**Background**

We build laser drilling machines for glass and need a six-axis coarse-fine positioning system to go inside them. It moves small glass samples under a fixed vertical beam and sets the height of the focusing lens, so that dense fields of holes about 30 µm across can be drilled. We need 20 systems a year.

**Goals**

- Coarse travel 204 × 204 mm in plan, at up to 2 m/s.
- Fine travel 0.2 × 0.2 mm in plan, at up to 50 mm/s.
- Lens height: 102 mm of coarse travel at 0.3 m/s, and 7 mm of focus travel at 200 mm/s.
- Work of 5 kg, fixture included. The lens mount carries 1 kg.
- With the fine unit lifted off for set-up, the coarse table bears 450 N standing.
- A hole position repeats within 1 µm.
- Sixteen samples per load, each 7.5 mm square, with nothing over their upper faces.

**Constraints**

- It stands on a bench of 1,100 × 1,100 mm, under a hood 850 mm high.
- At most 100 kg, the limit of our lift table.
- The lens has an RMS thread (20.32 × 0.706 mm) and a working distance of 65 mm.
- Indoor air at 20 to 24 °C, with glass dust. Clean air and vacuum at -0.6 bar come from the machine.
- The drive cabinet stands apart. Stops follow IEC 60204-1, category 1. Nothing may drop when power fails, and a runaway axis must stop without damage.
- The fine unit and the focus unit must be exchangeable as tested units, leads included.
- Parts and machining: 25,000 euros a system, without laser, lens and cabinet.
- The maker is a motion equipment firm with turning, milling, grinding, welding, sheet metal and printing in house. It has regular suppliers for castings, extrusions, mouldings, gears, wire erosion, joinery, springs, circuit boards and surface treatment.

# The design

**What moves under a fixed beam**

The beam can't move in plan, so the glass must. That splits the machine into two chains: the work on two coarse and two fine level axes, and the lens on a coarse vertical axis and a focus axis. They meet only in the base, so the base and the column decide how well a hole repeats.

For the base I first think of granite. A slab of 768 × 768 × 100 mm weighs about 170 kg, and the lift table takes 100 kg. I choose a 15 mm plate of 6061 aluminium with a 32 mm grid of M6 threads, let into a routed and painted MDF plinth of 950 × 950 mm. The plinth is cheap. Its rim also lies under the lower cable chain, whose bend reaches 411 mm from the centre while the plate ends at 384 mm.

**Long axes: one section, two drives**

At 2 m/s a ball screw with a 20 mm lead turns at 6,000 rpm and has to be reversed at every hop. A linear motor has no such inertia. I take an ironless one, because an iron core pulls on the guides and cogs. It gives 87 N continuous and 300 N peak. The coil blade is 4.6 mm thick in a 6 mm gap between magnets on ground S235 yokes, since steel must carry the flux. We bond the tracks ourselves, because complete bought stages would use up much of the budget.

The lower axis moves the upper stage, its own carriage, the fine unit and 5 kg of work, about 22 kg. The peak force gives 300 / 22 = 13.6 m/s². Over 204 mm, half speeding up and half braking, that allows √(13.6 × 0.204) = 1.67 m/s. So 2 m/s is the drive's rating, and a loaded move doesn't reach it.

A runaway at 2 m/s carries 22 × 2² / 2 = 44 J. At full force over the whole travel it would carry 300 × 0.204 = 61 J, so the drives of both level axes are set to cut out above 2 m/s before their first powered run. Two hydraulic buffers at each end take 60 J over 16 mm. Their mean force, 44 / 0.016 = 2,750 N, meets the end plate 46 mm up. Each of its two M6 screws then sees 2,750 × 45.5 / 15 / 2 = 4.2 kN.

The vertical axis is different: a linear motor would drop the lens when power fails. Here a 16 × 5 ball screw turns at 3,600 rpm for 0.3 m/s, driven by a 0.64 N m servo motor with a spring-applied brake. That gives 2π × 0.64 × 0.9 / 0.005 = 720 N for a carriage of about 5 kg.

All three stages share one section, 166 mm wide and 71 mm high, with size 15 rails and four ball blocks each. Tables, guide blocks, end plate outline and cover section repeat, which helps at twenty systems a year. Against glass dust, a fixed sheet cover closes the top. The carriage passes beneath it and rises on both sides to a table that bridges it. Steel strips close the sides, and the two level stages get purge air. The table is 6.5 mm thick at its middle. With 450 N there, the stress is 450 × 137 / 4 / (166 × 6.5² / 6) = 13 MPa.

**Tracing a 30 µm hole**

Coarse carriages on rolling guides shouldn't trace such small circles: friction reverses four times a turn. The fine axes therefore bend instead of roll. One milled aluminium body holds frame, middle ring and hub, joined by leaves 0.8 mm thick and 11 mm high. The shorter leaves are 26 mm long, or 21.6 mm between their fillets. At 0.1 mm from the middle they see 3 × 69,000 × 0.8 × 0.1 / 21.6² = 35 MPa, against a fatigue strength of about 95 MPa for 6061-T6; even half of that, for the anodising, would be enough. Wire erosion would allow narrower slots, but there is room for wide ones, so I mill them and save an outside step.

Two bought lever-amplified piezo actuators each give 270 µm free or 255 N blocked, so 0.94 N/µm. Against leaves of about 0.12 N/µm, 240 µm remain. Clamped at mid voltage, an actuator gives 127 N either way from the middle, but only 127 - 1.06 × 100 = 21 N outward at the end of the range. Coarse moves must therefore start with the fine axes centred. Ramps stay at 15 m/s², which asks 5.5 × 15 = 83 N. Capacitive sensors measure the platform against the frame.

The work plate has sixteen shallow nests, each over a 6 × 6 mm vacuum cell. At 0.6 bar a cell pulls 0.06 × 36 = 2.2 N, and the upper faces stay free.

**Holding the lens over the work**

A four-post portal would stand in the way of loading. I use a column behind the work with a throat at its front: two 30 mm milled side frames joined by a foot and five turned tie rods. Five windows take about 2 kg out of each side. The throat is 207 mm above the plate, and the fine unit's frame passes under it with 24 mm to spare.

Focusing with the ball screw alone would mean reversing motor and screw within 1.4 turns. A separate slide on crossed rollers, driven by a voice coil, moves only 1.3 kg with the full payload. Reaching 200 mm/s in half of 7 mm takes 0.2² / 0.007 = 5.7 m/s², or 7.4 N. The coil gives 18 N peak and 6 N continuous, and an adjustable magnetic spring carries the weight.

**Making and wiring it**

At twenty a year no casting or moulding tool pays. Most structural parts are milled 6061, anodised. Covers, strips and the socket panel are laser cut and bent. Two small lead ducts are printed in PA12. Rails, screw, bearings, servo motor, coils, magnets, encoders, buffers and actuators are bought.

The cable chains have a 24 mm bend radius, so the motor, encoder and piezo leads in them are flat. The motor cable is 2.4 mm thick and rolls at 22.1 mm, 9.2 times its thickness. All leads end at one panel and leave it to the rear, so the fine unit and the focus unit come off with their connectors on.

The magnet tracks are bonded first and go into their bases with scale and limit boards. The lower base is screwed to the plate and gets its rails, carriage, cover and table there. Column and panel come next, then the upper stage in the same way, the fine unit, the vertical stage on its two dowels, and last the focus drive. The guide blocks are greased through holes in the side strips, with nothing removed.

**Check against the brief**

- Coarse travel 204 × 204 mm: met for work up to 12 mm above the work plate, which passes 3 mm below the vertical stage. Missed for work over 15 mm high: if it is as wide as the plate, it meets the lower end of that stage in the last 56 mm toward the column. The stage must stand higher by whatever the buyer's tallest work has over 12 mm, and the lens mount must hang lower by all but the 65 - 55.5 - 7 / 2 = 6 mm that the vertical axis has to spare, which costs stiffness. The hood leaves 850 - 745 = 105 mm.
- 2 m/s: missed. With 5 kg the lower axis reaches at most 1.67 m/s and the upper √(15 × 0.204) = 1.75 m/s. Reaching 2 m/s takes 2² / 0.204 = 19.6 m/s², so a lower motor of over 22 × 19.6 = 431 N, and leaves the fine actuators only 127 - 5.5 × 19.6 = 19 N. The longer coil also lengthens the lower stage, whose room in front of the column must still be checked. Does the buyer want that dearer motor and stage, or will 1.67 m/s do?
- Fine travel 0.2 mm: met, 240 µm available. 50 mm/s with 5 kg: to be tested.
- Lens height 31 + 71 = 102 mm: met. 0.3 m/s: not shown. 200 W at 0.64 N m is a rating for about 3,000 rpm, so the motor's data sheet must allow 3,600. Focus 7 mm at 200 mm/s with 1 kg: met for single strokes, once the spring is set; nonstop full strokes ask 7.4 N against 6 N continuous. If the buyer needs them over (6 / 7.4)² = 66% of the time, the coil must be stronger.
- Work of 5 kg: met with ramps of at most 15 m/s², which take 83 of the fine actuators' 127 N.
- 450 N standing: met, 13 MPa against a yield strength of 240 MPa.
- Repeatability of 1 µm: not shown, and to be tested. From 20 to 24 °C, 100 mm of aluminium grows 0.1 × 23.6 × 4 = 9 µm, so the controller needs a drift correction. The thin plate on MDF, chosen for mass and cost, is the main risk and stays open: its bending must be worked out, and the plate stiffened if that is too much.
- Sixteen samples with free faces: met by 4 × 4 open nests. Their hold isn't: against the wall of its 9 mm nest, a sample covers the cell's far edge by 7.5 - (9 + 6) / 2 = 0 mm. The nests must be narrower.
- RMS thread: met by a brass ring in the lens mount. Working distance 65 mm: met. The lens comes down to 55.5 mm above the work plate.
- Size: met, 950 × 950 × 745 mm. Mass: met, under 90 kg.
- Power failure: met by the brake, which holds 50 × 0.005 / 2π = 0.04 N m on a 0.64 N m motor, and, for the focus slide's 12.4 N, the magnetic spring, once set (2 to 13 N). Runaway: to be tested. The buffers can take the 44 J, but the end plate screws and the fine unit's stop pins need a crash test.
- Category 1 stop: to be tested with the cabinet.
- Dust: to be tested.
- Exchange of units: met, each on four M6 screws and two dowels, with its own lead and connector.
- Cost: not costed, so the 25,000 euros are open until quotes are in, before release. The MDF plinth, shared stage section, own magnet tracks and milled flexure serve it.

One more weak spot is the ball screw's bearing block. At the motor's peak of 2,100 N, acting 32 mm above its seat, its two M5 screws see 2,100 × 32 / 10 / 2 = 3.4 kN each. In a runaway the spinning rotor adds to this, so that force must be worked out, and the block given a longer foot or larger screws if they fall short. Then it needs a crash test at full speed.

The narrower nests, the higher vertical stage with its lower lens mount, and the stronger lower motor with its longer stage, aren't in the model below yet. Next:

1. Get the buyer's answer on speed and the height of the tallest work.
2. Redraw what the answers and the open points above change. The model's release waits for both steps.

design.py (build123d, millimetres) builds the pieces and their assembly, and ends with product, the parts list, where each made piece names the folder of its shop programs. Its other words: bodies: what moves as one, the first standing still; joins: how the copies of a body hold; joints: a tree, each at 0 in the pose drawn; couples: gears, screws, belts and cables; cables: drawn only; order: each copy with the way it comes from, and how far; show: about six seconds of the product at work; carries: the load of its use; yearly: how many are made in a year; spec: the ratings, loads, sizes and flows of such a product; drives: what moves each axis; tools: tool points with their payload; unit: two parts of one bought reducer or screw. Part 1 of 4:

FILE: design.py
"""Six-axis coarse-fine positioning system for laser drilling.

Work chain: breadboard, Y and X linear motor stages, piezo XY stage, work plate.
Tool chain: truss column, ball screw Z stage, voice coil focus drive, objective.
The pieces of a long stage are drawn with X along its travel, Y across it and Z up from its seat.
"""

import math
from collections import defaultdict
from contextlib import contextmanager
from functools import cache

from build123d import *


# ---------------------------------------------------------------- sizes

# Metric screws: pitch, clearance hole, counterbore, socket head and key (ISO 273, ISO 4762)
FINE = {12: 0.5, 14: 1.5}
PITCH = {2: 0.4, 2.5: 0.45, 3: 0.5, 4: 0.7, 5: 0.8, 6: 1, 8: 1.25, **FINE}
CLEAR = {2: 2.4, 2.5: 2.9, 3: 3.4, 4: 4.5, 5: 5.5, 6: 6.6}
SINK = {2.5: 5.3, 3: 6, 4: 7.5, 5: 9.5, 6: 11}
HEAD = {2: 3.8, 2.5: 4.5, 3: 5.5, 4: 7, 5: 8.5, 6: 10}
KEY = {2: 1.5, 2.5: 2, 3: 2.5, 4: 3, 5: 4, 6: 5}
CONE = 2.24  # countersunk head over thread size, ISO 10642
BUTTON_SINK = 8.5  # counterbore of an M4 button head
WIDE_SINK = 13  # counterbore of the M6 screws in the column and the end plates
DOWEL, DOWEL_L, DOWEL_IN = 4, 10, 6  # ISO 2338; pressed in by DOWEL_IN
DOWEL_TIGHT, DOWEL_SLIP = 3.98, 4.03
PIN, PIN_L, PIN_IN = 3, 8, 5  # the small dowel of piezo stage and focus drive
PIN_TIGHT, PIN_SLIP = 2.98, 3.03
LEAD_IN = 0.5

# Plinth and breadboard
PLINTH, PLINTH_T, PLINTH_POCKET = 950, 35, 780
BOARD, BOARD_TOP = 768, 36
BOARD_T = 15
GRID, GRID_COUNT, GRID_MOUTH = 32, 24, 7.2
BOARD_BOLT, BOARD_SINK, BOARD_SINK_DEPTH = 352, 15, 10
INSERT_D, INSERT_L, INSERT_PILOT = 12, 13, 9
RUBBER_FOOT, PLINTH_LIFT = (40, 33.6, 3), 1  # nine feet stand this far out of their recesses

# Long stages: common section
STAGE_W, STAGE_H = 166, 71
HALF = STAGE_W / 2
LONG, SHORT = 452, 348  # bases of the linear motor stages and of the screw stage
BASE_H, BASE_KNEE, BASE_SLOPE = 25, 16, 30
BASE_SHOULDER = HALF - (BASE_H - BASE_KNEE) * math.tan(math.radians(BASE_SLOPE))
BASE_INSIDE, FLOOR, RAIL_SEAT, LEDGE = 56, 6, 8, 10.5
FOOT_SEAT, FOOT_NOTCH = 15, 12
STACK, OUTER_FOOT, INNER = 76, 180, 52  # M6 patterns of bases and tables
STACK_DOWEL = (48, 61)
SIDE_GROOVE = (6, 2, 1)  # height, width and depth of the groove along the bases
END_T, END_TOP, END_KNEE, END_SHOULDER = 12, 63, 13, (70.5, 55.5)
END_SCREW = (63.5, 15.5)
END_GRIP, END_DOWEL, REBATE = 5, (75, 8), 8
END_RELIEF = 0.5  # the plates end above the seat, so a stage stands on its base alone
COVER_TOP, COVER_FLAT, COVER_HALF, COVER_EDGE, COVER_LIP = 62, 36, 67, 55, 35
COVER_T, COVER_R, COVER_TONGUE, COVER_SCREW = 1.5, 1.5, 62, 31
STRIP_T, STRIP_Y, STRIP_EDGE, STRIP_SEAT, STRIP_TOP = 1, 55.5, 66, 23.5, 34
STRIP_SCREW_Y, STRIP_SCREW_END, STRIP_GAP = 61.5, 28, 0.5
TRAVEL = 204

# Profile rails, size 15
RAIL_Y, RAIL_W, RAIL_H, RAIL_WAIST, RAIL_PITCH, RAIL_SINK = 37, 15, 15, 11, 60, 5.3
LONG_RAIL, SHORT_RAIL, SHORT_RAIL_X = 420, 280, 32
BLOCK_X, BLOCK_H, BLOCK_W, BLOCK_L, BLOCK_STEEL, BLOCK_GAP, BLOCK_HOLES = 51, 28, 34, 61.4, 39.4, 4.3, 26
BLOCK_TOP = RAIL_SEAT + BLOCK_H
DATUM = (10, 5, 3)  # shoulders of the saddle against the blocks on the master rail
NIPPLE, GREASE_X, GREASE_Z, GREASE_HOLE = (6, 7.5, 4.5), 86, 30.5, 4.2  # nipple: across, length, stud; a needle nozzle reaches it through the side strip

# Saddle and table
SADDLE_LOW, WING_IN, WING_TOP = 27, 68.5, 56
NECK, DECK, RIB, RIB_HALF, ARM_TOP = (57, 62), 51, 58.5, 16, 34
LEAD_SLOT, LEAD_ROOF, LEAD_HOLE, LEAD_Z, BUSH_L = 12, 46, 13, 42, 7
DUCT_W, DUCT_START, DUCT_NECK, DUCT_BORE, DUCT_R = 16, 50, 64, (13, 2.6), 5.3
DUCT_WAY = [(-60.3, LEAD_Z), (-60.3, 31), (-70, 31), (-80, LEAD_Z)]  # over the side strip and under the cover's lip
SADDLE_EARTH = (-15, -33)  # earth point under the deck
EARTH_LUG, LOCK_WASHER = (8, 1.6, 14), (4.1, 7.6, 0.9)  # ring terminal and DIN 127 washer
WIRE_BARREL, CORE_BARREL = (4.2, 2.6), (3.2, 1.8)  # for the 1.5 mm2 earth wires and the 0.75 mm2 earth cores
EARTH_STACK = EARTH_LUG[1] + LOCK_WASHER[2]
PAD_H = 1
PAD = [(HALF, 72), (HALF, HALF), (57, HALF), (34, 60), (34, 40), (40, 34), (45, 34)]
TABLE_ARCH, TABLE_SEAT = 63.5, 66
TABLE_SCREWS, TABLE_SCREW_Y = (15, 45), 76.5
CORNER_SCREW, CORNER_NOTCH = (67, 78.5), 8
SIDE_SCREWS, SIDE_SCREW_Z = (-27, 27), 62

# Ironless linear motor, 30 mm between like poles
TRACK_L, YOKE_T, YOKE_H, CENTRE_W, CENTRE_H = 420, 5, 35, 13, 9
MAGNET, POLE_PITCH = (13, 3.5, 25), 15
YOKE_SCREWS, TRACK_SCREWS = (-180, -108, -36, 36, 108, 180), (-200, -72, 72, 200)
YOKE_DOWELS, YOKE_JACKS = (-144, 144), (-162, 0, 162)
YOKE_SLOT = 6  # a side yoke's second dowel stands in a slot of this length, so the dowels' distance may scatter
COIL_L, COIL_T, COIL_BAR, COIL_TOP, COIL_SCREWS = 198, 4.6, (16, 8), 50, (-70, -25, 25, 70)

# Encoder, limits and stops
LANE = 20.5  # scale on one side of the track, limit boards on the other
SCALE, READHEAD, READHEAD_SCREW = (260, 8, 0.5), (36, 14, 19.7), 12
LIMIT_BOARD, LIMIT_SCREW, LIMIT_HOLE = (46, 14, 1.6), 9, 2.7
POST_D, POST_END, POST_MAGNET = 8, 12, (6, 3)
HALL_REACH, OVERRUN = 6, 1.5  # a switch opens 5.3 to 6.7 before the magnet is over it, and should do so OVERRUN past the range
POST_X = 5  # a coil saddle has two magnets, like poles down, so that a switch stays open until the buffers bottom
LONG_POSTS = [(end * POST_X, LANE) for end in (-1, 1)]
LONG_LIMITS = [end * (TRAVEL / 2 + OVERRUN + HALL_REACH + POST_X) for end in (-1, 1)]
SHORT_POST = (50, 15)
LONG_WINDOW, SHORT_WINDOW, GROOVE = -168, -43, (4.5, 3.5)  # way out of the limit lead, between two rail screws
BUMPER, BUMPER_AT = (12, 12), (22, 44)  # a pair at each end of the screw stage stops the carriage, the screw and the rotor
BUMPER_BAY = (72, 8)  # width and depth of their room in each end of the nut saddle
# Two hydraulic buffers at each end of a coil saddle take 60 J; Y brings 44 J at 2 m/s with its payload.
# They bottom with the coil 5 from the end plate and the guide blocks 6 from the ends of the rails.
BUFFER_D, BUFFER_L, BUFFER_TAIL, BUFFER_STROKE, BUFFER_BUTTON, BUFFER_NUT = 14, 70, 12, 16, (12, 5), (17, 5)
BUFFER_Z, BUFFER_DECK, BUFFER_MET = 46, 46, TRAVEL / 2 + 4
BUFFER_FACE = LONG / 2 - BUFFER_MET - BUFFER_STROKE - BUFFER_BUTTON[1]

# Drag chain, its tray on the carriage and its bracket on the base
CHAIN_W, CHAIN_H, CHAIN_PITCH, CHAIN_WALL, CHAIN_Y = 38, 20, 20, 3, -112
CHAIN_LOW, CHAIN_R, CHAIN_BEND = 17, 24, 254
CHAIN_SHELF = (5, 1)  # parts the two layers of leads in every link
CHAIN_HIGH = CHAIN_LOW + 2 * CHAIN_R
CHAIN_FIXED, CHAIN_MOVING, CHAIN_TONGUE, CHAIN_HOLE = 54, 114, (18, 2), (13, 13.5)
TRAY_X, TRAY_OUT, TRAY_LOW, TRAY_TOP, TRAY_STEP = -34, -133, 34, 50, 96
TRAY_FLANGE, TRAY_FLOOR = (6, 60, 29, 68), 37  # flange: thickness, end, lower and upper edge
TRAY_SEAM, SEAM_DEPTH, TRAY_HOLES = 20, 0.4, ((109, 51), (109, 40))
WIRE_POCKET, TROUGH = (-8, 11), (24, 90)
BRACKET_END, BRACKET_TOP, BRACKET_T, BRACKET_FLOOR, BRACKET_SCREWS, BRACKET_SCREW_Z = 47, 33, 7, 4.5, (-16, 25), 9
BRACKET_HOLE = 41
TWIN_Y, TWIN_PITCH, TWIN_Z, TWIN_D, TWIN_START, TWIN_SCREWS, PLUG_X, PLUG_L = -111, 19, 61, 17, -26, (-12, 15), 20, 40
SLEEVE, SLEEVE_IN = (4.6, 6.1, 26), 6  # a flat lead is rolled round in it to enter its plug
AIR_PORT, ELBOW = (-69.5, 64.5), (8, 12, 16)  # elbow: diameter, height of its tube, reach
AIR_DROP, AIR_CROSS = (60, -71.5), 30.5  # purge air passage through table, wing and neck
AIR_RISER = (AIR_DROP[0], -sum(NECK) / 2)

# Screw stage
Z_BACK, Z_MIDDLE, Z_POSE, Z_RANGE = 89, 391, 13, (-71, 31)
SHORT_LIMITS = [Z_POSE - z + SHORT_POST[0] + end * (OVERRUN + HALL_REACH) for z, end in zip(Z_RANGE[::-1], (-1, 1))]
Z_DOWELS = [(-100, 70), (100, 70)]  # the base hangs on these, both in the right side frame
MOTOR_PLATE_T, MOTOR_PLATE_TOP, AXIS_Z = 20, 68, 38
MOTOR, MOTOR_L, MOTOR_FLANGE, MOTOR_CAP, MOTOR_CAP_SCREW = 60, 124, 12, 33, (25, 12)
MOTOR_PILOT, MOTOR_CIRCLE, MOTOR_SHAFT = (50, 3), 70, (14, 30)  # 60 mm servo flange
SOCKET_Z, SOCKET_PITCH, SOCKET_REACH = 103, 28, 28
SCREW_D, SCREW_LEAD, SCREW_SHOULDER, SCREW_L = 16, 5, -112.5, 285
JOURNAL, DRIVE_END, TAIL = (12, 28), (10, 11), (10, 11)
FIXED_BEARING, TAIL_BEARING = (12, 28, 8), (10, 26, 8)  # 7001 and 6000
NUT_D, NUT_L, NUT_FLANGE, NUT_CIRCLE, NUT_FACE = 28, 50, (48, 40, 10), 38, -9  # DIN 69051
NUT_PORT = (NUT_FACE - NUT_FLANGE[2] / 2, -21)  # seat of its grease nipple
NUT_BLOCK, NUT_EAR, NUT_EAR_SCREWS = (28, 40), (36, 12), (7, 31)
BEARING_BLOCK, BEARING_LIP, BEARING_CLEAR, BEARING_SCREW, BEARING_DOWEL = (20, 56, 50), 4.5, 23, 21, 10  # the pair stands 0.5 proud, so the cap clamps it
CAP, CAP_R, SPACER, LOCKNUT, COUPLING = (36, 4), 3, (17, 4), (22, 8), (30, 35)

# Column
COLUMN_W, SIDE_T, SIDE_CHAMFER = 170, 30, 1.5
COLUMN_H, COLUMN_BACK, LEG_FRONT, THROAT, SLOPE_FOOT, COLUMN_SLOPE = 505, 332, 213, 207, 230, 60
WINDOWS = [
    [(118, 474), (161, 474), (205, 398), (118, 341)],
    [(220, 372), (254, 313), (119, 313)],
    [(118, 279), (274, 279), (299, 235), (118, 235)],
    [(242, 205), (305, 205), (305, 183), (242, 86)],
    [(305, 131), (305, 27), (241, 27)],
]
WINDOW_R = 4.5
TIES = [(103, 442), (218, 402), (103, 268), (227, 221), (318, 221)]
TIE_D, TIE_SEAT = 22, 2
TIE_PILOT = TIE_D + 0.2
FOOT_H, FOOT_TIES, FOOT_BOLTS = 25, [(227, 14), (318, 14)], (48, (240, 304))
FOOT_DOWELS = [(254, 14), (290, 14)]  # line the sides up with the foot
FOOT_SLOT = (6, 6)  # length and depth of their upright slots, which let the sides stand square on the breadboard
COLUMN_DOWELS = [(-32, 224), (32, 320)]  # place the foot on the breadboard
CLIPS, BUNDLE, SINGLE = [(111, 335), (140, 221), (227, 60)], 15, 4.5  # cable clips and what they hold

PIEZO, PIEZO_H, PIEZO_CORNER, PIEZO_BOLT, PIEZO_SINK, ADAPTER_H = 156, 28, 11, 65, 12, 13
PLATFORM, PLATFORM_CORNER, PLATFORM_R, PLATFORM_T, CUT_LINE, PLATFORM_HOLES = 144, 29, 5.5, 4, 0.6, (60, 30)
HUB_TOP = PIEZO_H - PLATFORM_T
WEB_LOW, WEB_TOP, PIEZO_COVER_T, CAVITY, CAVITY_CORNER, PIEZO_COVER_SCREW = 12.5, 23.5, 2, 124, 10, 66
PIEZO_RECESS = 2.5  # deeper than its cover is thick, so the stage stands on its frame alone
LEAF_T, SLOT_R = 0.8, 2.2
RING, RING_INSIDE, HUB, APERTURE = (38, 49), (30, 39), (22, 26), (32, 40)
OUTER_LEAF, INNER_LEAF = (45, 8, 45), (33, 4, 30)  # place, root and end
CORE_FLANGE, CORE_LOW, CORE_SCREWS, SCREW_SEAT = (42, 50), 7.5, (10, 13), 19.5
ACTUATOR_L, ACTUATOR_W, ACTUATOR_H, ACTUATOR_LUG, ACTUATOR_HOLE, ACTUATOR_Y = 56, 14, 9.5, 5, 3.5, -44
PIEZO_STACK, FINE_TRAVEL = (36, 7), 0.2
SENSOR, SENSOR_SCREW, SENSOR_ASIDE, SENSOR_GAP, TARGET = (8, 20, 6), 7, 10, 0.5, (0.5, 10, 4)
CORE_REACH = CAVITY / 2 - SENSOR[0] - SENSOR_GAP - TARGET[0]
FINE_STOP, STOP_PIN, HUB_PIN, PIEZO_DOWEL = 0.2, (57, -45), (18, 22), (71, 55)  # the platform meets two pins after FINE_STOP, 0.3 before a target meets its probe
VACUUM_IN, VACUUM_RISER, VACUUM_BORE = (-58, 10), (13.5, -5), 2.1
GLAND_AT, EARTH_AT, PLUG_MARKS = (-49, 7.5), (-33, 9), (-62, -42)
WORK, WORK_CORNER, WORK_T, WORK_LIFT, WORK_SCREWS, NEST = 104, 10, 5, 2, (41, 15.5), (9, 14, 4)
NEST_DEPTH, NEST_CELL, NEST_PORT, VACUUM_GROOVE = 0.4, (6, 1.5), 0.6, (4.5, 3)  # the ports are throttles, so nests may stay empty

# Focus drive: X across, Y up, Z out from the table
FOCUS_ADAPTER_T = 12
FOCUS_ADAPTER = [(26, 43), (35, 63), (66, 63), (66, 43), (44, 31)]
FOCUS_W, FOCUS_H, FOCUS_D, FOCUS_STEP, FOCUS_BOLT = 80, 86, 28, (36, 32), (34, 26)
FOCUS_FACE = FOCUS_ADAPTER_T + FOCUS_D
FOCUS_LIP, FOCUS_ROOM, FOCUS_TRAVEL = 5, 40, 7
SLIDE_W, SLIDE_H = 43.5, 71
SLIDE_FACE = FOCUS_FACE + 0.5  # stands proud, so the holder runs clear of the housing
SPINE_H, FACE_HOLE_X = 2.5, 32
ROLLER_RAIL, ROLLER_X, ROLLER_GAP, ROLLER_HOLES = (5.5, 60, 6), 25.7, 1, (-22.5, -7.5, 7.5, 22.5)
ROLLER_MID = ROLLER_X - (ROLLER_RAIL[0] + ROLLER_GAP) / 2
ROLLER_Z = FOCUS_FACE - FOCUS_LIP - ROLLER_RAIL[2] / 2
STOP_Y, STOP_SLEEVE = 36.7, (5, 6)  # the moving rails meet the sleeves 0.7 past the range, the slide meets the housing 0.3 later
LUG, VOICE_Z, VOICE, VOICE_SCREW, VOICE_PIN = (24, -7, -2, 14), 23.5, (22, 30), 7, 6
POT_FOOT, POT_SCREW = (44, 10, 5), 18
BALANCE, BALANCE_OUT, BALANCE_THREAD = (12, 32), 5, 12
FOCUS_HEAD, FOCUS_HEAD_X, FOCUS_HEAD_SCREW, FOCUS_SCALE = (8, 24, 16), 11.5, 4, (6, 14, 0.5)
FOCUS_SCALE_Y = FOCUS_HEAD[1] / 2 - FOCUS_ROOM  # at mid stroke its reference mark faces the optics in the middle of the head
HOLDER_PIN, HOUSING_DOWEL = (10, -4.5), (34, 0)
HOLDER_W, HOLDER_Y, HOLDER_LUG, HOLDER_SCREW, BEAM_Z = 46, (-11, -4.5, 8), 11.5, 18.5, 65
RING_D, RING_T, RING_BODY, RMS = 40, 1.5, 23, (20.32, 0.706)  # RMS objective thread
OBJECTIVE_D, OBJECTIVE_L = 26, 47
WORKING_DISTANCE = 65  # from the objective's nose to its focus

# Connector panel for the leads to the cabinet
PANEL_X, PANEL_Y, PANEL_W, PANEL_H, PANEL_T, PANEL_FOOT = -260, 136, 260, 60, 2, 34  # beyond the sweep of the X stage
PANEL_BOLTS, PANEL_EARTH, PANEL_R = [(-240, 48), (-240, 208)], (22, 20), 5
SOCKET_HOLE, UNION_HOLE, SOCKET_BEHIND, UNION_BEHIND = 16.2, 12.2, 9, 15  # for M16 panel sockets and M12 bulkhead unions
D_SUB, D_SUB_H, D_SUB_HOOD = {"Piezo": (38.4, 47), "Focus": (24.7, 33.3)}, 8, 32  # shell and screw pitch of IEC 60807 sizes B and A
PORT_ROWS = {
    20: {"X air": 40, "Vacuum": 62, "X encoder": 86, "Piezo": 128, "X motor": 170, "Y limits": 196, "Z encoder": 222, "Z motor": 248},
    46: {"X limits": 28, "Y motor": 54, "Y encoder": 82, "Y air": 112, "Z limits": 190, "Focus": 232},
}

# Where the stages stand
STAGE_Y = -72
BOARD_AT = Pos(0, 0, BOARD_TOP)
Y_STAGE = BOARD_AT * Pos(0, STAGE_Y, 0) * Rot(0, 0, -90)
X_STAGE = BOARD_AT * Pos(0, STAGE_Y, STAGE_H)
Z_STAGE = BOARD_AT * Plane((0, Z_BACK, Z_MIDDLE), x_dir=(0, 0, -1), z_dir=(0, -1, 0)).location
PIEZO_AT = X_STAGE * Pos(0, 0, STAGE_H + ADAPTER_H)
FOCUS_AT = Z_STAGE * Pos(Z_POSE, 0, STAGE_H) * Rot(0, 0, 90)

# ---------------------------------------------------------------- hole patterns and features

UP, DOWN, RIGHT, LEFT, BACK, FRONT = (0, 0, 1), (0, 0, -1), (1, 0, 0), (-1, 0, 0), (0, 1, 0), (0, -1, 0)
STANDING, HANGING = (Align.CENTER, Align.CENTER, Align.MIN), (Align.CENTER, Align.CENTER, Align.MAX)
SIDES = (1, -1)


def four(x, y):
    return [(a * x, b * y) for a in SIDES for b in SIDES]


def diagonal(x, y):
    return [(x, y), (-x, -y)]


def square_on_circle(diameter):
    return four(diameter / 2 * math.sqrt(0.5), diameter / 2 * math.sqrt(0.5))


def facing(normal, points):
    """Places whose Z is the outward normal of a face."""
    return [Plane(point, x_dir=UP if normal[0] else RIGHT, z_dir=normal).location for point in points]


def level(z, points, normal=UP):
    return facing(normal, [(x, y, z) for x, y in points])


def rail_holes(length, middle=0):
    count = int((length - 12) // RAIL_PITCH) + 1
    return [middle + (k - (count - 1) / 2) * RAIL_PITCH for k in range(count)]


def strip_screws(length):
    return [(k * (length / 2 - STRIP_SCREW_END), STRIP_SCREW_Y) for k in (-1, 0, 1)]


BLOCKS = four(BLOCK_X, RAIL_Y)
BLOCK_SCREWS = [(x + a, y + b) for x, y in BLOCKS for a, b in four(BLOCK_HOLES / 2, BLOCK_HOLES / 2)]
WING_SCREWS = [p for x in TABLE_SCREWS for p in four(x, TABLE_SCREW_Y)]
WING_DOWELS = diagonal(0, TABLE_SCREW_Y)
BUFFERS = [place for end in SIDES for place in facing((end, 0, 0), [(end * HALF, side * RAIL_Y, BUFFER_Z) for side in SIDES])]
TAIL_BUMPERS = level(0, [(side * BUMPER_AT[0], BUMPER_AT[1]) for side in SIDES], DOWN)
BLOCK_BUMPERS = [Pos(0, -AXIS_Z) * place for place in TAIL_BUMPERS]
SHORT_FEET = four(STACK, STACK)
LONG_FEET = SHORT_FEET + four(OUTER_FOOT, STACK)
BASE_DOWELS = diagonal(STACK_DOWEL[1], -STACK_DOWEL[0])
EAR_SCREWS = [(NUT_FACE + NUT_BLOCK[0] / 2 + x, y) for x, y in four(*NUT_EAR_SCREWS)]
BEARING_X = SCREW_SHOULDER + BEARING_LIP - BEARING_BLOCK[0] / 2
FOOT_SCREWS = [(side * FOOT_BOLTS[0], y) for side in SIDES for y in FOOT_BOLTS[1]]
PIEZO_COVER_SCREWS = diagonal(PIEZO_COVER_SCREW, 0) + diagonal(0, PIEZO_COVER_SCREW)
RING_SCREWS = [(side * ACTUATOR_HOLE, ACTUATOR_Y) for side in SIDES]
FRAME_SCREWS = [(-ACTUATOR_L, ACTUATOR_Y + side * ACTUATOR_HOLE) for side in SIDES]
OUTPUT_SCREWS = [(0, ACTUATOR_Y + ACTUATOR_L + side * ACTUATOR_HOLE) for side in SIDES]
MOVING_RAIL_X = ROLLER_X - ROLLER_RAIL[0] - ROLLER_GAP
GREASE_HOLES = {LONG: (-GREASE_X, GREASE_X), SHORT: (-GREASE_X, 0, GREASE_X)}  # the middle one is the ball nut's
PLINTH_FEET = [(a * BOARD_BOLT, b * BOARD_BOLT) for a in (-1, 0, 1) for b in (-1, 0, 1)]
SENSING = [Pos(0, SENSOR_ASIDE, 0), Rot(0, 0, 90)]  # X runs along a sensor's line
SENSOR_SEATS = [line * Pos(CAVITY / 2 - SENSOR[0] / 2, 0, WEB_LOW) for line in SENSING]
SENSOR_SCREWS = [seat * place for seat in SENSOR_SEATS for place in level(0, diagonal(0, SENSOR_SCREW), DOWN)]
PORTS = {name: (y, z) for z, row in PORT_ROWS.items() for name, y in row.items()}
UNION_PORTS = [name for name in PORTS if name.endswith(("air", "Vacuum"))]
SOCKET_PORTS = [name for name in PORTS if name not in (*UNION_PORTS, *D_SUB)]
JACK_SCREWS = [(PORTS[name][0] + side * pitch / 2, PORTS[name][1]) for name, (_, pitch) in D_SUB.items() for side in SIDES]
PANEL_HOLES = {SOCKET_HOLE: [PORTS[name] for name in SOCKET_PORTS], UNION_HOLE: [PORTS[name] for name in UNION_PORTS], CLEAR[3]: JACK_SCREWS, CLEAR[4]: [PANEL_EARTH]}
PANEL_WINDOWS = [(*PORTS[name], shell + 1, D_SUB_H + 1, 2) for name, (shell, _) in D_SUB.items()]  # y, z, width, height, radius


def block(x, y, z, mode=Mode.ADD):
    """A box between three pairs of limits."""
    with Locations((sum(x) / 2, sum(y) / 2, sum(z) / 2)):
        Box(abs(x[1] - x[0]), abs(y[1] - y[0]), abs(z[1] - z[0]), mode=mode)


def pocket(x, y, z, radius):
    """A milled pocket between three pairs of limits, with round upright corners."""
    with BuildSketch(Plane.XY.offset(z[0])) as outline:
        with Locations((sum(x) / 2, sum(y) / 2)):
            RectangleRounded(abs(x[1] - x[0]), abs(y[1] - y[0]), radius)
    extrude(outline.sketch, amount=z[1] - z[0], mode=Mode.SUBTRACT)


def drill(places, diameter, depth):
    with Locations(*places):
        Cylinder(diameter / 2, depth, align=HANGING, mode=Mode.SUBTRACT)


def tap(places, size, depth, pitches=3):
    """A blind thread; the core hole runs so many pitches deeper."""
    drill(places, size, depth)
    drill(places, size - PITCH[size], depth + pitches * PITCH[size])


def counterbore(places, size, sink, depth, diameter=None):
    drill(places, CLEAR[size], depth)
    drill(places, diameter or SINK[size], sink)


def countersink(places, size, depth):
    drill(places, CLEAR[size], depth)
    mouth(places, CLEAR[size], CONE * size)


def mouth(places, diameter, outer):
    with Locations(*places):
        Cone(diameter / 2, outer / 2, (outer - diameter) / 2, align=HANGING, mode=Mode.SUBTRACT)


def bore(places, diameter, depth):
    drill(places, diameter, depth)
    mouth(places, diameter, diameter + 2 * LEAD_IN)


def octagon(size, corner):
    a, b = size / 2, size / 2 - corner
    return [(a, -b), (a, b), (b, a), (-b, a), (-a, b), (-a, -b), (-b, -a), (b, -a)]


def both_sides(half):
    """A closed outline from its right half, which runs upward."""
    return half + [(-x, y) for x, y in reversed(half)]


def prism(plane, points, height, radius=0, mode=Mode.ADD):
    with BuildSketch(plane) as section:
        with BuildLine():
            Polyline(*points, close=True)
        make_face()
        if radius:
            fillet(section.vertices(), radius)
    extrude(section.sketch, amount=height, dir=plane.z_dir, mode=mode)


def turned(profile):
    """A body of revolution about Z from its (radius, z) outline."""
    with BuildSketch(Plane.XZ) as section:
        with BuildLine():
            Polyline(*profile, close=True)
        make_face()
    revolve(section.sketch, axis=Axis.Z)


# ---------------------------------------------------------------- plinth, breadboard and column


def on_board(points):
    return [((Y_STAGE * Pos(x, y)).position.X, (Y_STAGE * Pos(x, y)).position.Y) for x, y in points]


def make_plinth():
    floor = BOARD_TOP - BOARD_T
    with BuildPart() as plinth:
        block((-PLINTH / 2, PLINTH / 2), (-PLINTH / 2, PLINTH / 2), (PLINTH_LIFT, PLINTH_T))
        pocket((-PLINTH_POCKET / 2, PLINTH_POCKET / 2), (-PLINTH_POCKET / 2, PLINTH_POCKET / 2), (floor, PLINTH_T), 5.5)  # round corners
        chamfer(plinth.edges().group_by(Axis.Z)[-1], 1)
        drill(level(floor, four(BOARD_BOLT, BOARD_BOLT)), INSERT_PILOT, INSERT_L + 2)
        drill(level(0, PLINTH_FEET, DOWN), RUBBER_FOOT[0] + 1, RUBBER_FOOT[2])
    return plinth.part


def make_breadboard():
    feet, dowels = on_board(LONG_FEET), on_board(BASE_DOWELS) + COLUMN_DOWELS
    line = [(k - (GRID_COUNT - 1) / 2) * GRID for k in range(GRID_COUNT)]
    grid = [(x, y) for x in line for y in line if all(math.dist((x, y), p) > 10 for p in feet + dowels)]
    with BuildPart() as board:
        Box(BOARD, BOARD, BOARD_T, align=HANGING)
        with Locations(*grid, *feet):
            CounterSinkHole(3, GRID_MOUTH / 2, BOARD_T + 1, 90)  # M6
        drill(level(0, dowels), DOWEL_TIGHT, BOARD_T)
        counterbore(level(0, four(BOARD_BOLT, BOARD_BOLT)), 6, BOARD_SINK_DEPTH, BOARD_T, BOARD_SINK)
    return board.part


def column_side(side):
    """A side frame with its outer face toward side; X is across the column, from its middle."""
    outer, inner = side * COLUMN_W / 2, side * (COLUMN_W / 2 - SIDE_T)
    crest = COLUMN_BACK - (COLUMN_H - SLOPE_FOOT) / math.tan(math.radians(COLUMN_SLOPE))
    corners = [(LEG_FRONT, 0, 2), (COLUMN_BACK, 0, 2), (COLUMN_BACK, SLOPE_FOOT, 30), (crest, COLUMN_H, 30), (Z_BACK, COLUMN_H, 2), (Z_BACK, THROAT, 2), (LEG_FRONT, THROAT, 6)]
    with BuildPart() as frame:
        with BuildSketch(Plane.YZ.offset(min(outer, inner))) as web:
            Polygon(*[corner[:2] for corner in corners], align=None)
            for y, z, radius in corners:
                fillet(web.vertices().sort_by_distance((y, z, 0))[0], radius)
        extrude(amount=SIDE_T)
        for window in WINDOWS:
            prism(Plane.YZ.offset(min(outer, inner)), window, SIDE_T, WINDOW_R, Mode.SUBTRACT)
        faces = frame.faces().sort_by(Axis.X)
        chamfer(faces[0].edges() + faces[-1].edges(), SIDE_CHAMFER)
        counterbore(facing((side, 0, 0), [(outer, y, z) for y, z in TIES + FOOT_TIES]), 6, 7, SIDE_T, WIDE_SINK)
        drill(facing((-side, 0, 0), [(inner, y, z) for y, z in TIES]), TIE_PILOT, TIE_SEAT)  # pilots of the tie rods
        with BuildSketch(Plane.YZ.offset(inner)):
            with Locations(*FOOT_DOWELS):
                SlotOverall(FOOT_SLOT[0], DOWEL_SLIP, rotation=90)
        extrude(amount=side * FOOT_SLOT[1], mode=Mode.SUBTRACT)
        tap(facing(FRONT, [(side * STACK, Z_BACK, Z_MIDDLE + up * STACK) for up in SIDES]), 6, 17)
        if side < 0:
            tap(facing(LEFT, [(outer, y, z) for y, z in CLIPS]), 4, 9)  # cable clips
        else:
            drill(facing(FRONT, [(y, Z_BACK, Z_MIDDLE - x) for x, y in Z_DOWELS]), DOWEL_TIGHT, DOWEL_IN + 1.5)
    return frame.part


def make_column_side_right():
    return column_side(1)


def make_column_side_left():
    return column_side(-1)


TIE_L, TIE_THREAD = COLUMN_W - 2 * SIDE_T + 2 * TIE_SEAT, 16


def make_tie_rod():
    with BuildPart() as rod:
        Cylinder(TIE_D / 2, TIE_L, align=STANDING)
        chamfer(rod.edges().filter_by(GeomType.CIRCLE), LEAD_IN)
        tap(level(TIE_L, [(0, 0)]) + level(0, [(0, 0)], DOWN), 6, TIE_THREAD)
    return rod.part


def make_column_foot():
    half = COLUMN_W / 2 - SIDE_T
    with BuildPart() as foot:
        block((-half, half), (LEG_FRONT, COLUMN_BACK), (0, FOOT_H))
        counterbore(level(FOOT_H, FOOT_SCREWS), 6, FOOT_H - FOOT_SEAT, FOOT_H)
        drill(level(0, COLUMN_DOWELS, DOWN), DOWEL_SLIP, 6)
        for side in SIDES:
            tap(facing((side, 0, 0), [(side * half, y, z) for y, z in FOOT_TIES]), 6, 14)
            drill(facing((side, 0, 0), [(side * half, y, z) for y, z in FOOT_DOWELS]), DOWEL_TIGHT, DOWEL_IN + 1.5)
    return foot.part


def make_connector_panel():
    """Bent angle for the sockets that lead to the cabinet."""
    with BuildPart() as panel:
        with BuildSketch(Plane.XZ.offset(-PANEL_Y - PANEL_W / 2)) as section:
            Polygon((PANEL_X, 0), (PANEL_X + PANEL_FOOT, 0), (PANEL_X + PANEL_FOOT, PANEL_T), (PANEL_X + PANEL_T, PANEL_T), (PANEL_X + PANEL_T, PANEL_H), (PANEL_X, PANEL_H), align=None)
            fillet(section.vertices().sort_by_distance((PANEL_X + PANEL_T, PANEL_T, 0))[0], PANEL_T)
            fillet(section.vertices().sort_by_distance((PANEL_X, 0, 0))[0], 2 * PANEL_T)
        extrude(amount=PANEL_W)
        fillet(panel.edges().filter_by(Axis.X).group_by(Axis.Z)[-1] + panel.edges().filter_by(Axis.Z).group_by(Axis.X)[-1], PANEL_R)
        drill(level(PANEL_T, PANEL_BOLTS), CLEAR[6], PANEL_T)
        for diameter, holes in PANEL_HOLES.items():
            drill(facing(LEFT, [(PANEL_X, y, z) for y, z in holes]), diameter, PANEL_T)
        with BuildSketch(Plane.YZ.offset(PANEL_X)):
            for y, z, *size in PANEL_WINDOWS:
                with Locations((y, z)):
                    RectangleRounded(*size)
        extrude(amount=PANEL_T, mode=Mode.SUBTRACT)
    return panel.part


# ---------------------------------------------------------------- long stages: fixed pieces


def stage_base(length, feet, rail_xs, limits, lane, window, grooved):
    """What the bases have in common; called inside their BuildPart."""
    ends = (-length / 2, length / 2)
    height, width, depth = SIDE_GROOVE
    prism(Plane.YZ.offset(ends[0]), both_sides([(HALF, 0), (HALF, BASE_KNEE), (BASE_SHOULDER, BASE_H)]), length)
    block(ends, (-BASE_INSIDE, BASE_INSIDE), (LEDGE, BASE_H), Mode.SUBTRACT)
    block(ends, (-RAIL_Y - RAIL_W / 2 - 0.5, RAIL_Y + RAIL_W / 2), (RAIL_SEAT, LEDGE), Mode.SUBTRACT)  # the master rail lies against the +Y ledge
    block(ends, (RAIL_W / 2 + 0.5 - RAIL_Y, RAIL_Y - RAIL_W / 2 - 0.5), (FLOOR, RAIL_SEAT), Mode.SUBTRACT)
    block(ends, (-STRIP_EDGE - STRIP_GAP, STRIP_EDGE + STRIP_GAP), (STRIP_SEAT, BASE_H), Mode.SUBTRACT)  # ledges of the side strips
    for side in grooved:
        block(ends, (side * (HALF - depth), side * HALF), (height - width / 2, height + width / 2), Mode.SUBTRACT)
    tap(level(STRIP_SEAT, [(x, side * y) for x, y in strip_screws(length) for side in SIDES]), 3, 7)
    for x, y in feet:
        inner = math.copysign(STACK - FOOT_NOTCH / 2, y)
        pocket((x - FOOT_NOTCH / 2, x + FOOT_NOTCH / 2), (inner, 2 * y), (FOOT_SEAT, BASE_H), FOOT_NOTCH / 2 - 0.5)
    drill(level(FOOT_SEAT, feet), CLEAR[6], FOOT_SEAT)
    drill(level(RAIL_SEAT, [(x, side * RAIL_Y) for x in rail_xs for side in SIDES]), 4, RAIL_SEAT)
    drill(level(FLOOR, [(x + side * LIMIT_SCREW, lane) for x in limits for side in SIDES]), 2.5, FLOOR)
    pocket((window - 4, window + 26), (lane - 9, lane + 4), (0, FLOOR), 3.5)
    pocket((window - GROOVE[0] / 2, window + GROOVE[0] / 2), (-STAGE_W, lane), (0, GROOVE[1]), GROOVE[0] / 2 - 0.1)
    for end in SIDES:
        tap(facing((end, 0, 0), [(end * length / 2, side * END_SCREW[0], END_SCREW[1]) for side in SIDES]), 6, 13)
        drill(facing((end, 0, 0), [(end * length / 2, side * END_DOWEL[0], END_DOWEL[1]) for side in SIDES]), DOWEL_TIGHT, DOWEL_IN + 1.5)


def make_motor_stage_base():
    with BuildPart() as base:
        stage_base(LONG, LONG_FEET, rail_holes(LONG_RAIL), LONG_LIMITS, LANE, LONG_WINDOW, [1])
        countersink(level(0, [(x, 0) for x in TRACK_SCREWS], DOWN), 4, FLOOR)
        drill(level(0, BASE_DOWELS, DOWN), DOWEL_SLIP, 6)
        tap(facing(FRONT, [(x, -HALF, BRACKET_SCREW_Z) for x in BRACKET_SCREWS]), 4, 9)
    return base.part


def make_screw_stage_base():
    with BuildPart() as base:
        stage_base(SHORT, SHORT_FEET, rail_holes(SHORT_RAIL, SHORT_RAIL_X), SHORT_LIMITS, SHORT_POST[1], SHORT_WINDOW, SIDES)
        countersink(level(0, [(BEARING_X, side * BEARING_SCREW) for side in SIDES], DOWN), 5, FLOOR)
        drill(level(FLOOR, [(BEARING_X, side * BEARING_DOWEL) for side in SIDES]), DOWEL_TIGHT, FLOOR)
        drill(level(0, Z_DOWELS, DOWN), DOWEL_SLIP, 6)
    return base.part


def roof(y, below=0):
    """Height of the cover's sloping face at y, or of a face parallel to it."""
    slope = (COVER_TOP - COVER_EDGE) / (COVER_HALF - COVER_FLAT)
    return COVER_TOP - slope * (y - COVER_FLAT) - below * math.hypot(1, slope)


COVER_ANGLE = math.degrees(math.atan2(COVER_TOP - COVER_EDGE, COVER_HALF - COVER_FLAT))
COVER_CREASE = COVER_FLAT - COVER_T * math.tan(math.radians(COVER_ANGLE / 2))  # on the underside


def end_plate(thickness, top):
    """A plate that lies flat: X across the stage, Y up, and the face toward the base at Z = 0."""
    prism(Plane.XY, both_sides([(HALF, END_RELIEF), (HALF, END_KNEE), END_SHOULDER, (COVER_FLAT + 0.5, top)]), thickness, 2)
    wall = COVER_TONGUE + 3
    seat = both_sides([(COVER_CREASE, COVER_TOP - COVER_T), (wall, roof(wall, COVER_T + 0.2)), (wall, 2 * top)])
    prism(Plane.XY, seat, REBATE, 2.2, Mode.SUBTRACT)  # the cover's tongue lies in this rebate
    counterbore(level(thickness, [(side * END_SCREW[0], END_SCREW[1]) for side in SIDES]), 6, thickness - END_GRIP, thickness, WIDE_SINK)
    drill(level(0, [(side * END_DOWEL[0], END_DOWEL[1]) for side in SIDES], DOWN), DOWEL_SLIP, 6)
    tap(facing(BACK, [(side * COVER_SCREW, COVER_TOP - COVER_T, REBATE / 2) for side in SIDES]), 3, 8)


def make_end_plate():
    with BuildPart() as plate:
        end_plate(END_T, END_TOP)
    return plate.part


def make_tail_plate():
    """The lower end plate of the screw stage, with the seat of the floating bearing."""
    with BuildPart() as plate:
        end_plate(END_T, END_TOP)
        tap(TAIL_BUMPERS, 4, 7.5)
        bore(level(0, [(0, AXIS_Z)], DOWN), TAIL_BEARING[1] + 0.02, TAIL_BEARING[2])
        drill(level(0, [(0, AXIS_Z)], DOWN), 20, END_T - 1.5)
        drill(level(0, [(side * RAIL_Y, GREASE_Z) for side in SIDES], DOWN), WIDE_SINK, 6)  # room for the guide blocks' nipples
    return plate.part


def make_motor_plate():
    with BuildPart() as plate:
        end_plate(MOTOR_PLATE_T, MOTOR_PLATE_TOP)
        bore(level(MOTOR_PLATE_T, [(0, AXIS_Z)]), MOTOR_PILOT[0] + 0.03, MOTOR_PILOT[1] + 1)
        drill(level(MOTOR_PLATE_T, [(0, AXIS_Z)]), COUPLING[0] + 6, MOTOR_PLATE_T)
        tap(level(MOTOR_PLATE_T, [(x, AXIS_Z + y) for x, y in square_on_circle(MOTOR_CIRCLE)]), 4, 9.1, pitches=2)  # the rebate lies behind two of them
    return plate.part


TONGUE_L, LIP_GAP = REBATE - 0.4, 0.5


def cover(length):
    inner = COVER_HALF - COVER_T
    outside = both_sides([(COVER_HALF, COVER_LIP), (COVER_HALF, COVER_EDGE), (COVER_FLAT, COVER_TOP)])
    inside = both_sides([(inner, COVER_LIP), (inner, roof(inner, COVER_T)), (COVER_CREASE, COVER_TOP - COVER_T)])
    with BuildPart() as sheet:
        with BuildSketch(Plane.YZ) as section:
            with BuildLine():
                FilletPolyline(*outside, radius=COVER_R + COVER_T)
                FilletPolyline(*inside, radius=COVER_R)
                Line(outside[0], inside[0])
                Line(outside[-1], inside[-1])
            make_face()
        extrude(amount=length / 2 + TONGUE_L, both=True)
        for end, side in four(1, 1):  # the lips stop short of the end plates
            block((end * (length / 2 - LIP_GAP), end * length), (side * COVER_TONGUE, side * HALF), (0, STAGE_H), Mode.SUBTRACT)
        drill(level(COVER_TOP, four(length / 2 + REBATE / 2, COVER_SCREW)), CLEAR[3], COVER_T)
    return sheet.part


def make_long_cover():
    return cover(LONG)


def make_short_cover():
    return cover(SHORT)


def side_strip(length):
    """An angle on the base's ledge; it stands between the guide blocks and the saddle's neck, and closes the gap under the cover's lip."""
    wall = STRIP_Y - STRIP_T / 2
    outside = [(wall, STRIP_TOP), (wall, STRIP_SEAT), (STRIP_EDGE, STRIP_SEAT)]
    inside = [(wall + STRIP_T, STRIP_TOP), (wall + STRIP_T, STRIP_SEAT + STRIP_T), (STRIP_EDGE, STRIP_SEAT + STRIP_T)]
    with BuildPart() as strip:
        with BuildSketch(Plane.YZ):
            with BuildLine():
                FilletPolyline(*outside, radius=2 * STRIP_T)
                FilletPolyline(*inside, radius=STRIP_T)
                Line(outside[0], inside[0])
                Line(outside[-1], inside[-1])
            make_face()
        extrude(amount=length / 2 - STRIP_GAP, both=True)
        drill(level(STRIP_SEAT + STRIP_T, strip_screws(length)), CLEAR[3], STRIP_T)
        drill(facing(FRONT, [(x, wall, GREASE_Z) for x in GREASE_HOLES[length]]), GREASE_HOLE, STRIP_T)
    return strip.part


def make_long_strip():
    return side_strip(LONG)


def make_short_strip():
    return side_strip(SHORT)


def make_side_yoke():
    """Lies flat: Y is its height. The magnets are bonded to its underside in a comb that sits in the dowels' hole and slot;
    it is then let down onto its dowels by three jacking screws, with a brass bar in the air gap."""
    with BuildPart() as yoke:
        block((-TRACK_L / 2, TRACK_L / 2), (0, YOKE_H), (0, YOKE_T))
        countersink(level(YOKE_T, [(x, CENTRE_H / 2) for x in YOKE_SCREWS]), 3, YOKE_T)
        drill(level(YOKE_T, [(YOKE_DOWELS[0], CENTRE_H / 2)]), DOWEL_SLIP, YOKE_T)
        with BuildSketch():
            with Locations((YOKE_DOWELS[1], CENTRE_H / 2)):
                SlotOverall(YOKE_SLOT, DOWEL_SLIP)
        extrude(amount=YOKE_T, mode=Mode.SUBTRACT)
        drill(level(YOKE_T, [(x, CENTRE_H / 2) for x in YOKE_JACKS]), 4, YOKE_T)
    return yoke.part


def make_centre_yoke():
    with BuildPart() as yoke:
        Box(TRACK_L, CENTRE_W, CENTRE_H, align=STANDING)
        drill(level(CENTRE_H, [(x, 0) for x in TRACK_SCREWS]), 4, CENTRE_H)
        drill(facing(BACK, [(x, CENTRE_W / 2, CENTRE_H / 2) for x in YOKE_SCREWS]), 3, CENTRE_W)
        drill(facing(BACK, [(x, CENTRE_W / 2, CENTRE_H / 2) for x in YOKE_DOWELS]), DOWEL_TIGHT, CENTRE_W)
    return yoke.part


def make_limit_board():
    with BuildPart() as board:
        Box(*LIMIT_BOARD, align=STANDING)
        drill(level(LIMIT_BOARD[2], diagonal(LIMIT_SCREW, 0)), LIMIT_HOLE, LIMIT_BOARD[2])
    return board.part


# ---------------------------------------------------------------- long stages: carriage

ALONG = (-HALF, HALF)
AIR_INLET, AIR_PLUG = facing(RIGHT, [(HALF, *AIR_PORT)]), facing(FRONT, [(AIR_DROP[0], -HALF, AIR_CROSS)])


def saddle(posts, crown=DECK):
    """What the saddles have in common: a deck on the four blocks, necks that dip under the cover's lips, and two wings."""
    half = [(NECK[0], BLOCK_TOP), (NECK[0], SADDLE_LOW), (HALF, SADDLE_LOW), (HALF, WING_TOP), (WING_IN, WING_TOP), (WING_IN, ARM_TOP), (NECK[1], ARM_TOP), (NECK[1], DECK), (RIB_HALF, DECK), (RIB_HALF, RIB)]
    prism(Plane.YZ.offset(-HALF), both_sides(half), STAGE_W)
    block(ALONG, (-BUFFER_DECK, BUFFER_DECK), (BLOCK_TOP, crown))
    with Locations(*[(end * BLOCK_X + k * BLOCK_HOLES / 2, RAIL_Y - (BLOCK_W + DATUM[1]) / 2, BLOCK_TOP) for end, k in four(1, 1)]):
        Box(*DATUM, align=HANGING)
    counterbore(level(RIB, BLOCK_SCREWS + posts), 4, RIB - DECK + 5, RIB - BLOCK_TOP)
    tap(level(WING_TOP, WING_SCREWS + four(*CORNER_SCREW)), 4, 12)
    drill(level(WING_TOP, WING_DOWELS), DOWEL_TIGHT, DOWEL_IN + 1.5)


def make_coil_saddle():
    with BuildPart() as part:
        saddle(LONG_POSTS, WING_TOP)
        sunk = BUFFER_L + HALF - BUFFER_FACE
        drill(BUFFERS, BUFFER_D, sunk - BUFFER_TAIL + 3)
        drill(BUFFERS, BUFFER_D - PITCH[BUFFER_D], sunk + 3)
        block(ALONG, (-CENTRE_W, CENTRE_W), (BLOCK_TOP, FLOOR + YOKE_H + 1.5), Mode.SUBTRACT)
        block(ALONG, (-COIL_BAR[0] / 2 - 0.25, COIL_BAR[0] / 2 + 0.25), (BLOCK_TOP, COIL_TOP), Mode.SUBTRACT)
        with Locations(*[(side * READHEAD_SCREW, -LANE, SADDLE_LOW) for side in SIDES]):
            Cylinder(5, BLOCK_TOP - SADDLE_LOW, align=STANDING)  # seats of the encoder's head
        counterbore(level(RIB, [(side * READHEAD_SCREW, -LANE) for side in SIDES]), 3, RIB - DECK + 4, RIB - SADDLE_LOW)
        counterbore(level(RIB, [(x, 0) for x in COIL_SCREWS]), 3, 3.5, RIB - COIL_TOP)
        pocket((-LEAD_SLOT / 2, LEAD_SLOT / 2), (-NECK[0], 0), (SADDLE_LOW, LEAD_ROOF), 3.5)  # the leads' way under the deck
        pocket((-DUCT_W / 2, DUCT_W / 2), (-STAGE_W, 4 - DUCT_START), (SADDLE_LOW, LEAD_ROOF), 3.5)  # seat of their duct
        tap(level(BLOCK_TOP, [SADDLE_EARTH], DOWN), 4, 9)
        drill(level(WING_TOP, [AIR_DROP]), 3.3, WING_TOP - AIR_CROSS)  # purge air: down the wing, under the cover's lip, and up the neck into the stage
        drill(level(DECK, [AIR_RISER]), 2.6, DECK - AIR_CROSS + 1)
        drill(AIR_PLUG, 3.3, HALF + AIR_RISER[1])
        drill(AIR_PLUG, 4, 6)
    return part.part


def make_lead_duct():
    """Shuts the carriage's leads in on all sides where they pass the edges of side strip and cover."""
    outline = [(DUCT_START, BLOCK_TOP), (NECK[0], BLOCK_TOP), (NECK[0], SADDLE_LOW), (HALF, SADDLE_LOW), (HALF, LEAD_ROOF), (WING_IN, LEAD_ROOF), (WING_IN, ARM_TOP), (DUCT_NECK, ARM_TOP), (DUCT_NECK, LEAD_ROOF), (DUCT_START, LEAD_ROOF)]
    width = DUCT_W - 0.2
    with BuildPart() as duct:
        prism(Plane.YZ.offset(-width / 2), [(-y, z) for y, z in outline], width)
        with BuildSketch(Plane.YZ):
            with BuildLine():
                FilletPolyline((-DUCT_START, LEAD_Z), *DUCT_WAY, (-HALF - 1, LEAD_Z), radius=DUCT_R)
                offset(amount=DUCT_BORE[1] / 2)
            make_face()
        extrude(amount=DUCT_BORE[0] / 2, both=True, mode=Mode.SUBTRACT)
    return duct.part

def make_nut_saddle():
    flange = NUT_FACE - NUT_FLANGE[2]
    with BuildPart() as part:
        saddle([SHORT_POST])
        for end in SIDES:
            pocket((end * (HALF - BUMPER_BAY[1]), end * STAGE_W), (-BUMPER_BAY[0] / 2, BUMPER_BAY[0] / 2), (BLOCK_TOP, RIB), 7.5)
        block(ALONG, (-SCREW_D / 2 - 2, SCREW_D / 2 + 2), (BLOCK_TOP, AXIS_Z + SCREW_D / 2 + 2), Mode.SUBTRACT)
        pocket((flange - 7, NUT_FACE + NUT_BLOCK[0] + 5), (-NUT_FLANGE[0] / 2 - 0.5, NUT_FLANGE[0] / 2 + 0.5), (BLOCK_TOP, RIB), 4.5)
        pocket((0, flange + NUT_L + 2), (-RIB_HALF - 1, RIB_HALF + 1), (BLOCK_TOP, RIB), 4.5)
        counterbore(level(DECK, EAR_SCREWS), 5, 5, DECK - BLOCK_TOP)
        drill(facing(FRONT, [(NUT_PORT[0], -HALF, GREASE_Z)]), GREASE_HOLE, HALF - NECK[0])  # the nozzle's way to the ball nut
    return part.part


def make_table():
    face = STAGE_H - PAD_H
    with BuildPart() as table:
        prism(Plane.YZ.offset(-HALF), both_sides([(COVER_FLAT, TABLE_ARCH), (WING_IN, WING_TOP), (HALF, WING_TOP), (HALF, face)]), STAGE_W)
        for a, b in four(1, 1):
            prism(Plane.XY.offset(face), [(a * x, b * y) for x, y in PAD], PAD_H)
        for x, y in four(*CORNER_SCREW):
            pocket((x - CORNER_NOTCH / 2, x + CORNER_NOTCH / 2), (y - math.copysign(CORNER_NOTCH / 2, y), 2 * y), (TABLE_SEAT, STAGE_H), CORNER_NOTCH / 2 - 0.5)
        counterbore(level(STAGE_H, WING_SCREWS), 4, STAGE_H - TABLE_SEAT, STAGE_H)
        drill(level(STAGE_H, four(*CORNER_SCREW)), CLEAR[4], STAGE_H)
        drill(level(STAGE_H, four(STACK, STACK) + four(INNER, INNER)), 6, STAGE_H)
        drill(level(STAGE_H, WING_DOWELS), DOWEL_SLIP, STAGE_H)
        drill(level(STAGE_H, diagonal(*STACK_DOWEL)), DOWEL_TIGHT, DOWEL_IN + 1.5)
        drill(level(face, diagonal(0, INNER)), 3.3, 4)
        for side in SIDES:
            block((-TABLE_SCREWS[1], TABLE_SCREWS[1]), (side * TABLE_SCREW_Y - 0.5, side * TABLE_SCREW_Y + 0.5), (face - SEAM_DEPTH, face), Mode.SUBTRACT)
        tap(facing(FRONT, [(x, -HALF, SIDE_SCREW_Z) for x in SIDE_SCREWS]), 4, 10)
        drill(AIR_INLET, 4.2, HALF - AIR_DROP[0] + 2)
        drill(AIR_INLET, 5, 5.5)
        drill(level(WING_TOP, [AIR_DROP], DOWN), 3.3, AIR_PORT[1] + 2.5 - WING_TOP)
    return table.part


POST_L, POST_THREAD = BLOCK_TOP - POST_END, 8


def make_magnet_post():
    """Hangs under the saddle and carries the magnet that trips the limit switches."""
    with BuildPart() as post:
        Cylinder(POST_D / 2, POST_L, align=STANDING)
        tap(level(POST_L, [(0, 0)]), 4, POST_THREAD)
        drill(level(0, [(0, 0)], DOWN), POST_MAGNET[0] + 0.1, POST_MAGNET[1])
    return post.part


def chain_screws(end):
    return [(end - CHAIN_HOLE[0], CHAIN_Y + side * CHAIN_HOLE[1]) for side in SIDES]


def make_chain_tray():
    thick, end, low, top = TRAY_FLANGE
    seat, inner = CHAIN_HIGH - CHAIN_H / 2, -HALF - thick
    with BuildPart() as tray:
        block((TRAY_X, CHAIN_MOVING), (TRAY_OUT, -HALF), (TRAY_LOW, TRAY_TOP))
        block((TRAY_STEP, CHAIN_MOVING), (TRAY_OUT, -HALF), (TRAY_TOP, seat))
        block((TRAY_X, end), (inner, -HALF), (low, top))
        pocket(WIRE_POCKET, (TRAY_OUT + 4, inner - 1), (TRAY_FLOOR - 1, TRAY_TOP), 4.5)
        pocket(TROUGH, (TRAY_OUT + 3, inner - 2), (TRAY_FLOOR, TRAY_TOP), 4.5)
        drill(facing(BACK, [(0, -HALF, LEAD_Z)]), LEAD_HOLE, BUSH_L + 2)
        counterbore(facing(FRONT, [(x, inner, SIDE_SCREW_Z) for x in SIDE_SCREWS]), 4, 3, thick, BUTTON_SINK)
        tap(level(seat, chain_screws(CHAIN_MOVING)), 3, 8)
        tap(level(TRAY_TOP, [(x, TWIN_Y) for x in TWIN_SCREWS]), 3, 9)
        drill(facing(FRONT, [(x, TRAY_OUT, z) for x, z in TRAY_HOLES]), 3.2, 3)
        block((TRAY_SEAM - 0.5, TRAY_SEAM + 0.5), (TRAY_OUT, TRAY_OUT + SEAM_DEPTH), (TRAY_LOW, TRAY_TOP), Mode.SUBTRACT)
    return tray.part


def make_chain_bracket():
    seat, wall, inner = CHAIN_LOW - CHAIN_H / 2, CHAIN_Y - CHAIN_W / 2 - 0.5, -HALF - BRACKET_T
    ends = (TRAY_X, BRACKET_END)
    with BuildPart() as bracket:
        block(ends, (TRAY_OUT - 1, -HALF), (1, seat))
        block(ends, (TRAY_OUT - 1, wall), (1, BRACKET_TOP))
        block(ends, (inner, -HALF), (1, BASE_KNEE))
        pocket((2 * TRAY_X, CHAIN_FIXED - CHAIN_TONGUE[0] - 1), (wall, inner), (BRACKET_FLOOR, seat), 7.5)
        drill(facing(FRONT, [(x, TRAY_OUT - 1, BRACKET_SCREW_Z) for x in BRACKET_SCREWS]), CLEAR[4], -TRAY_OUT)  # the outer holes let the key through
        drill(level(seat, chain_screws(CHAIN_FIXED)), 3, seat)
        countersink(facing(FRONT, [(BRACKET_HOLE, TRAY_OUT - 1, BRACKET_SCREW_Z)]), 2.5, wall - TRAY_OUT + 1)
    return bracket.part


# ---------------------------------------------------------------- ball screw drive


def make_nut_block():
    """Lies on the face that takes the nut's flange: X across the stage, Y up from the screw's axis."""
    length, width = NUT_BLOCK
    top = BLOCK_TOP - AXIS_Z
    with BuildPart() as part:
        half = [(width / 2, -width / 2), (width / 2, top - NUT_EAR[1]), (NUT_EAR[0], top - NUT_EAR[1]), (NUT_EAR[0], top), (width / 2, top), (width / 2, width / 2)]
        prism(Plane.XY, both_sides(half), length)
        fillet([edge for edge in part.edges().filter_by(Axis.Z) if abs(edge.center().X) < width / 2 + 1 and abs(edge.center().Y) < width / 2 - 1], 4.2)
        bore(level(0, [(0, 0)], DOWN), NUT_D + 0.02, length)
        tap(level(0, square_on_circle(NUT_CIRCLE), DOWN), 5, 12)
        drill(facing(BACK, [(y, top, x - NUT_FACE) for x, y in EAR_SCREWS]), 5, NUT_EAR[1])
    return part.part


def make_bearing_block():
    """Lies on the face toward the nut: X across the stage, Y up from the screw's axis."""
    length, width, height = BEARING_BLOCK
    bottom = FLOOR - AXIS_Z
    with BuildPart() as part:
        block((-width / 2, width / 2), (bottom, bottom + height), (0, length))
        bore(level(length, [(0, 0)]), FIXED_BEARING[1], length - BEARING_LIP)
        drill(level(length, [(0, 0)]), BEARING_CLEAR, length)
        tap(level(length, square_on_circle(NUT_CIRCLE)), 3, 8)
        tap(BLOCK_BUMPERS, 4, 7.5)
        tap(facing(FRONT, [(side * BEARING_SCREW, bottom, length / 2) for side in SIDES]), 5, 12)
        drill(facing(FRONT, [(side * BEARING_DOWEL, bottom, length / 2) for side in SIDES]), DOWEL_SLIP, 6)
    return part.part


def make_bearing_cap():
    with BuildPart() as cap:
        with BuildSketch():
            RectangleRounded(CAP[0], CAP[0], CAP_R)
            Circle(BEARING_CLEAR / 2, mode=Mode.SUBTRACT)
        extrude(amount=CAP[1])
        drill(level(CAP[1], square_on_circle(NUT_CIRCLE)), CLEAR[3], CAP[1])
    return cap.part


def make_bearing_spacer():
    with BuildPart() as spacer:
        Cylinder(SPACER[0] / 2, SPACER[1], align=STANDING)
        Hole(JOURNAL[0] / 2 + 0.1)
    return spacer.part
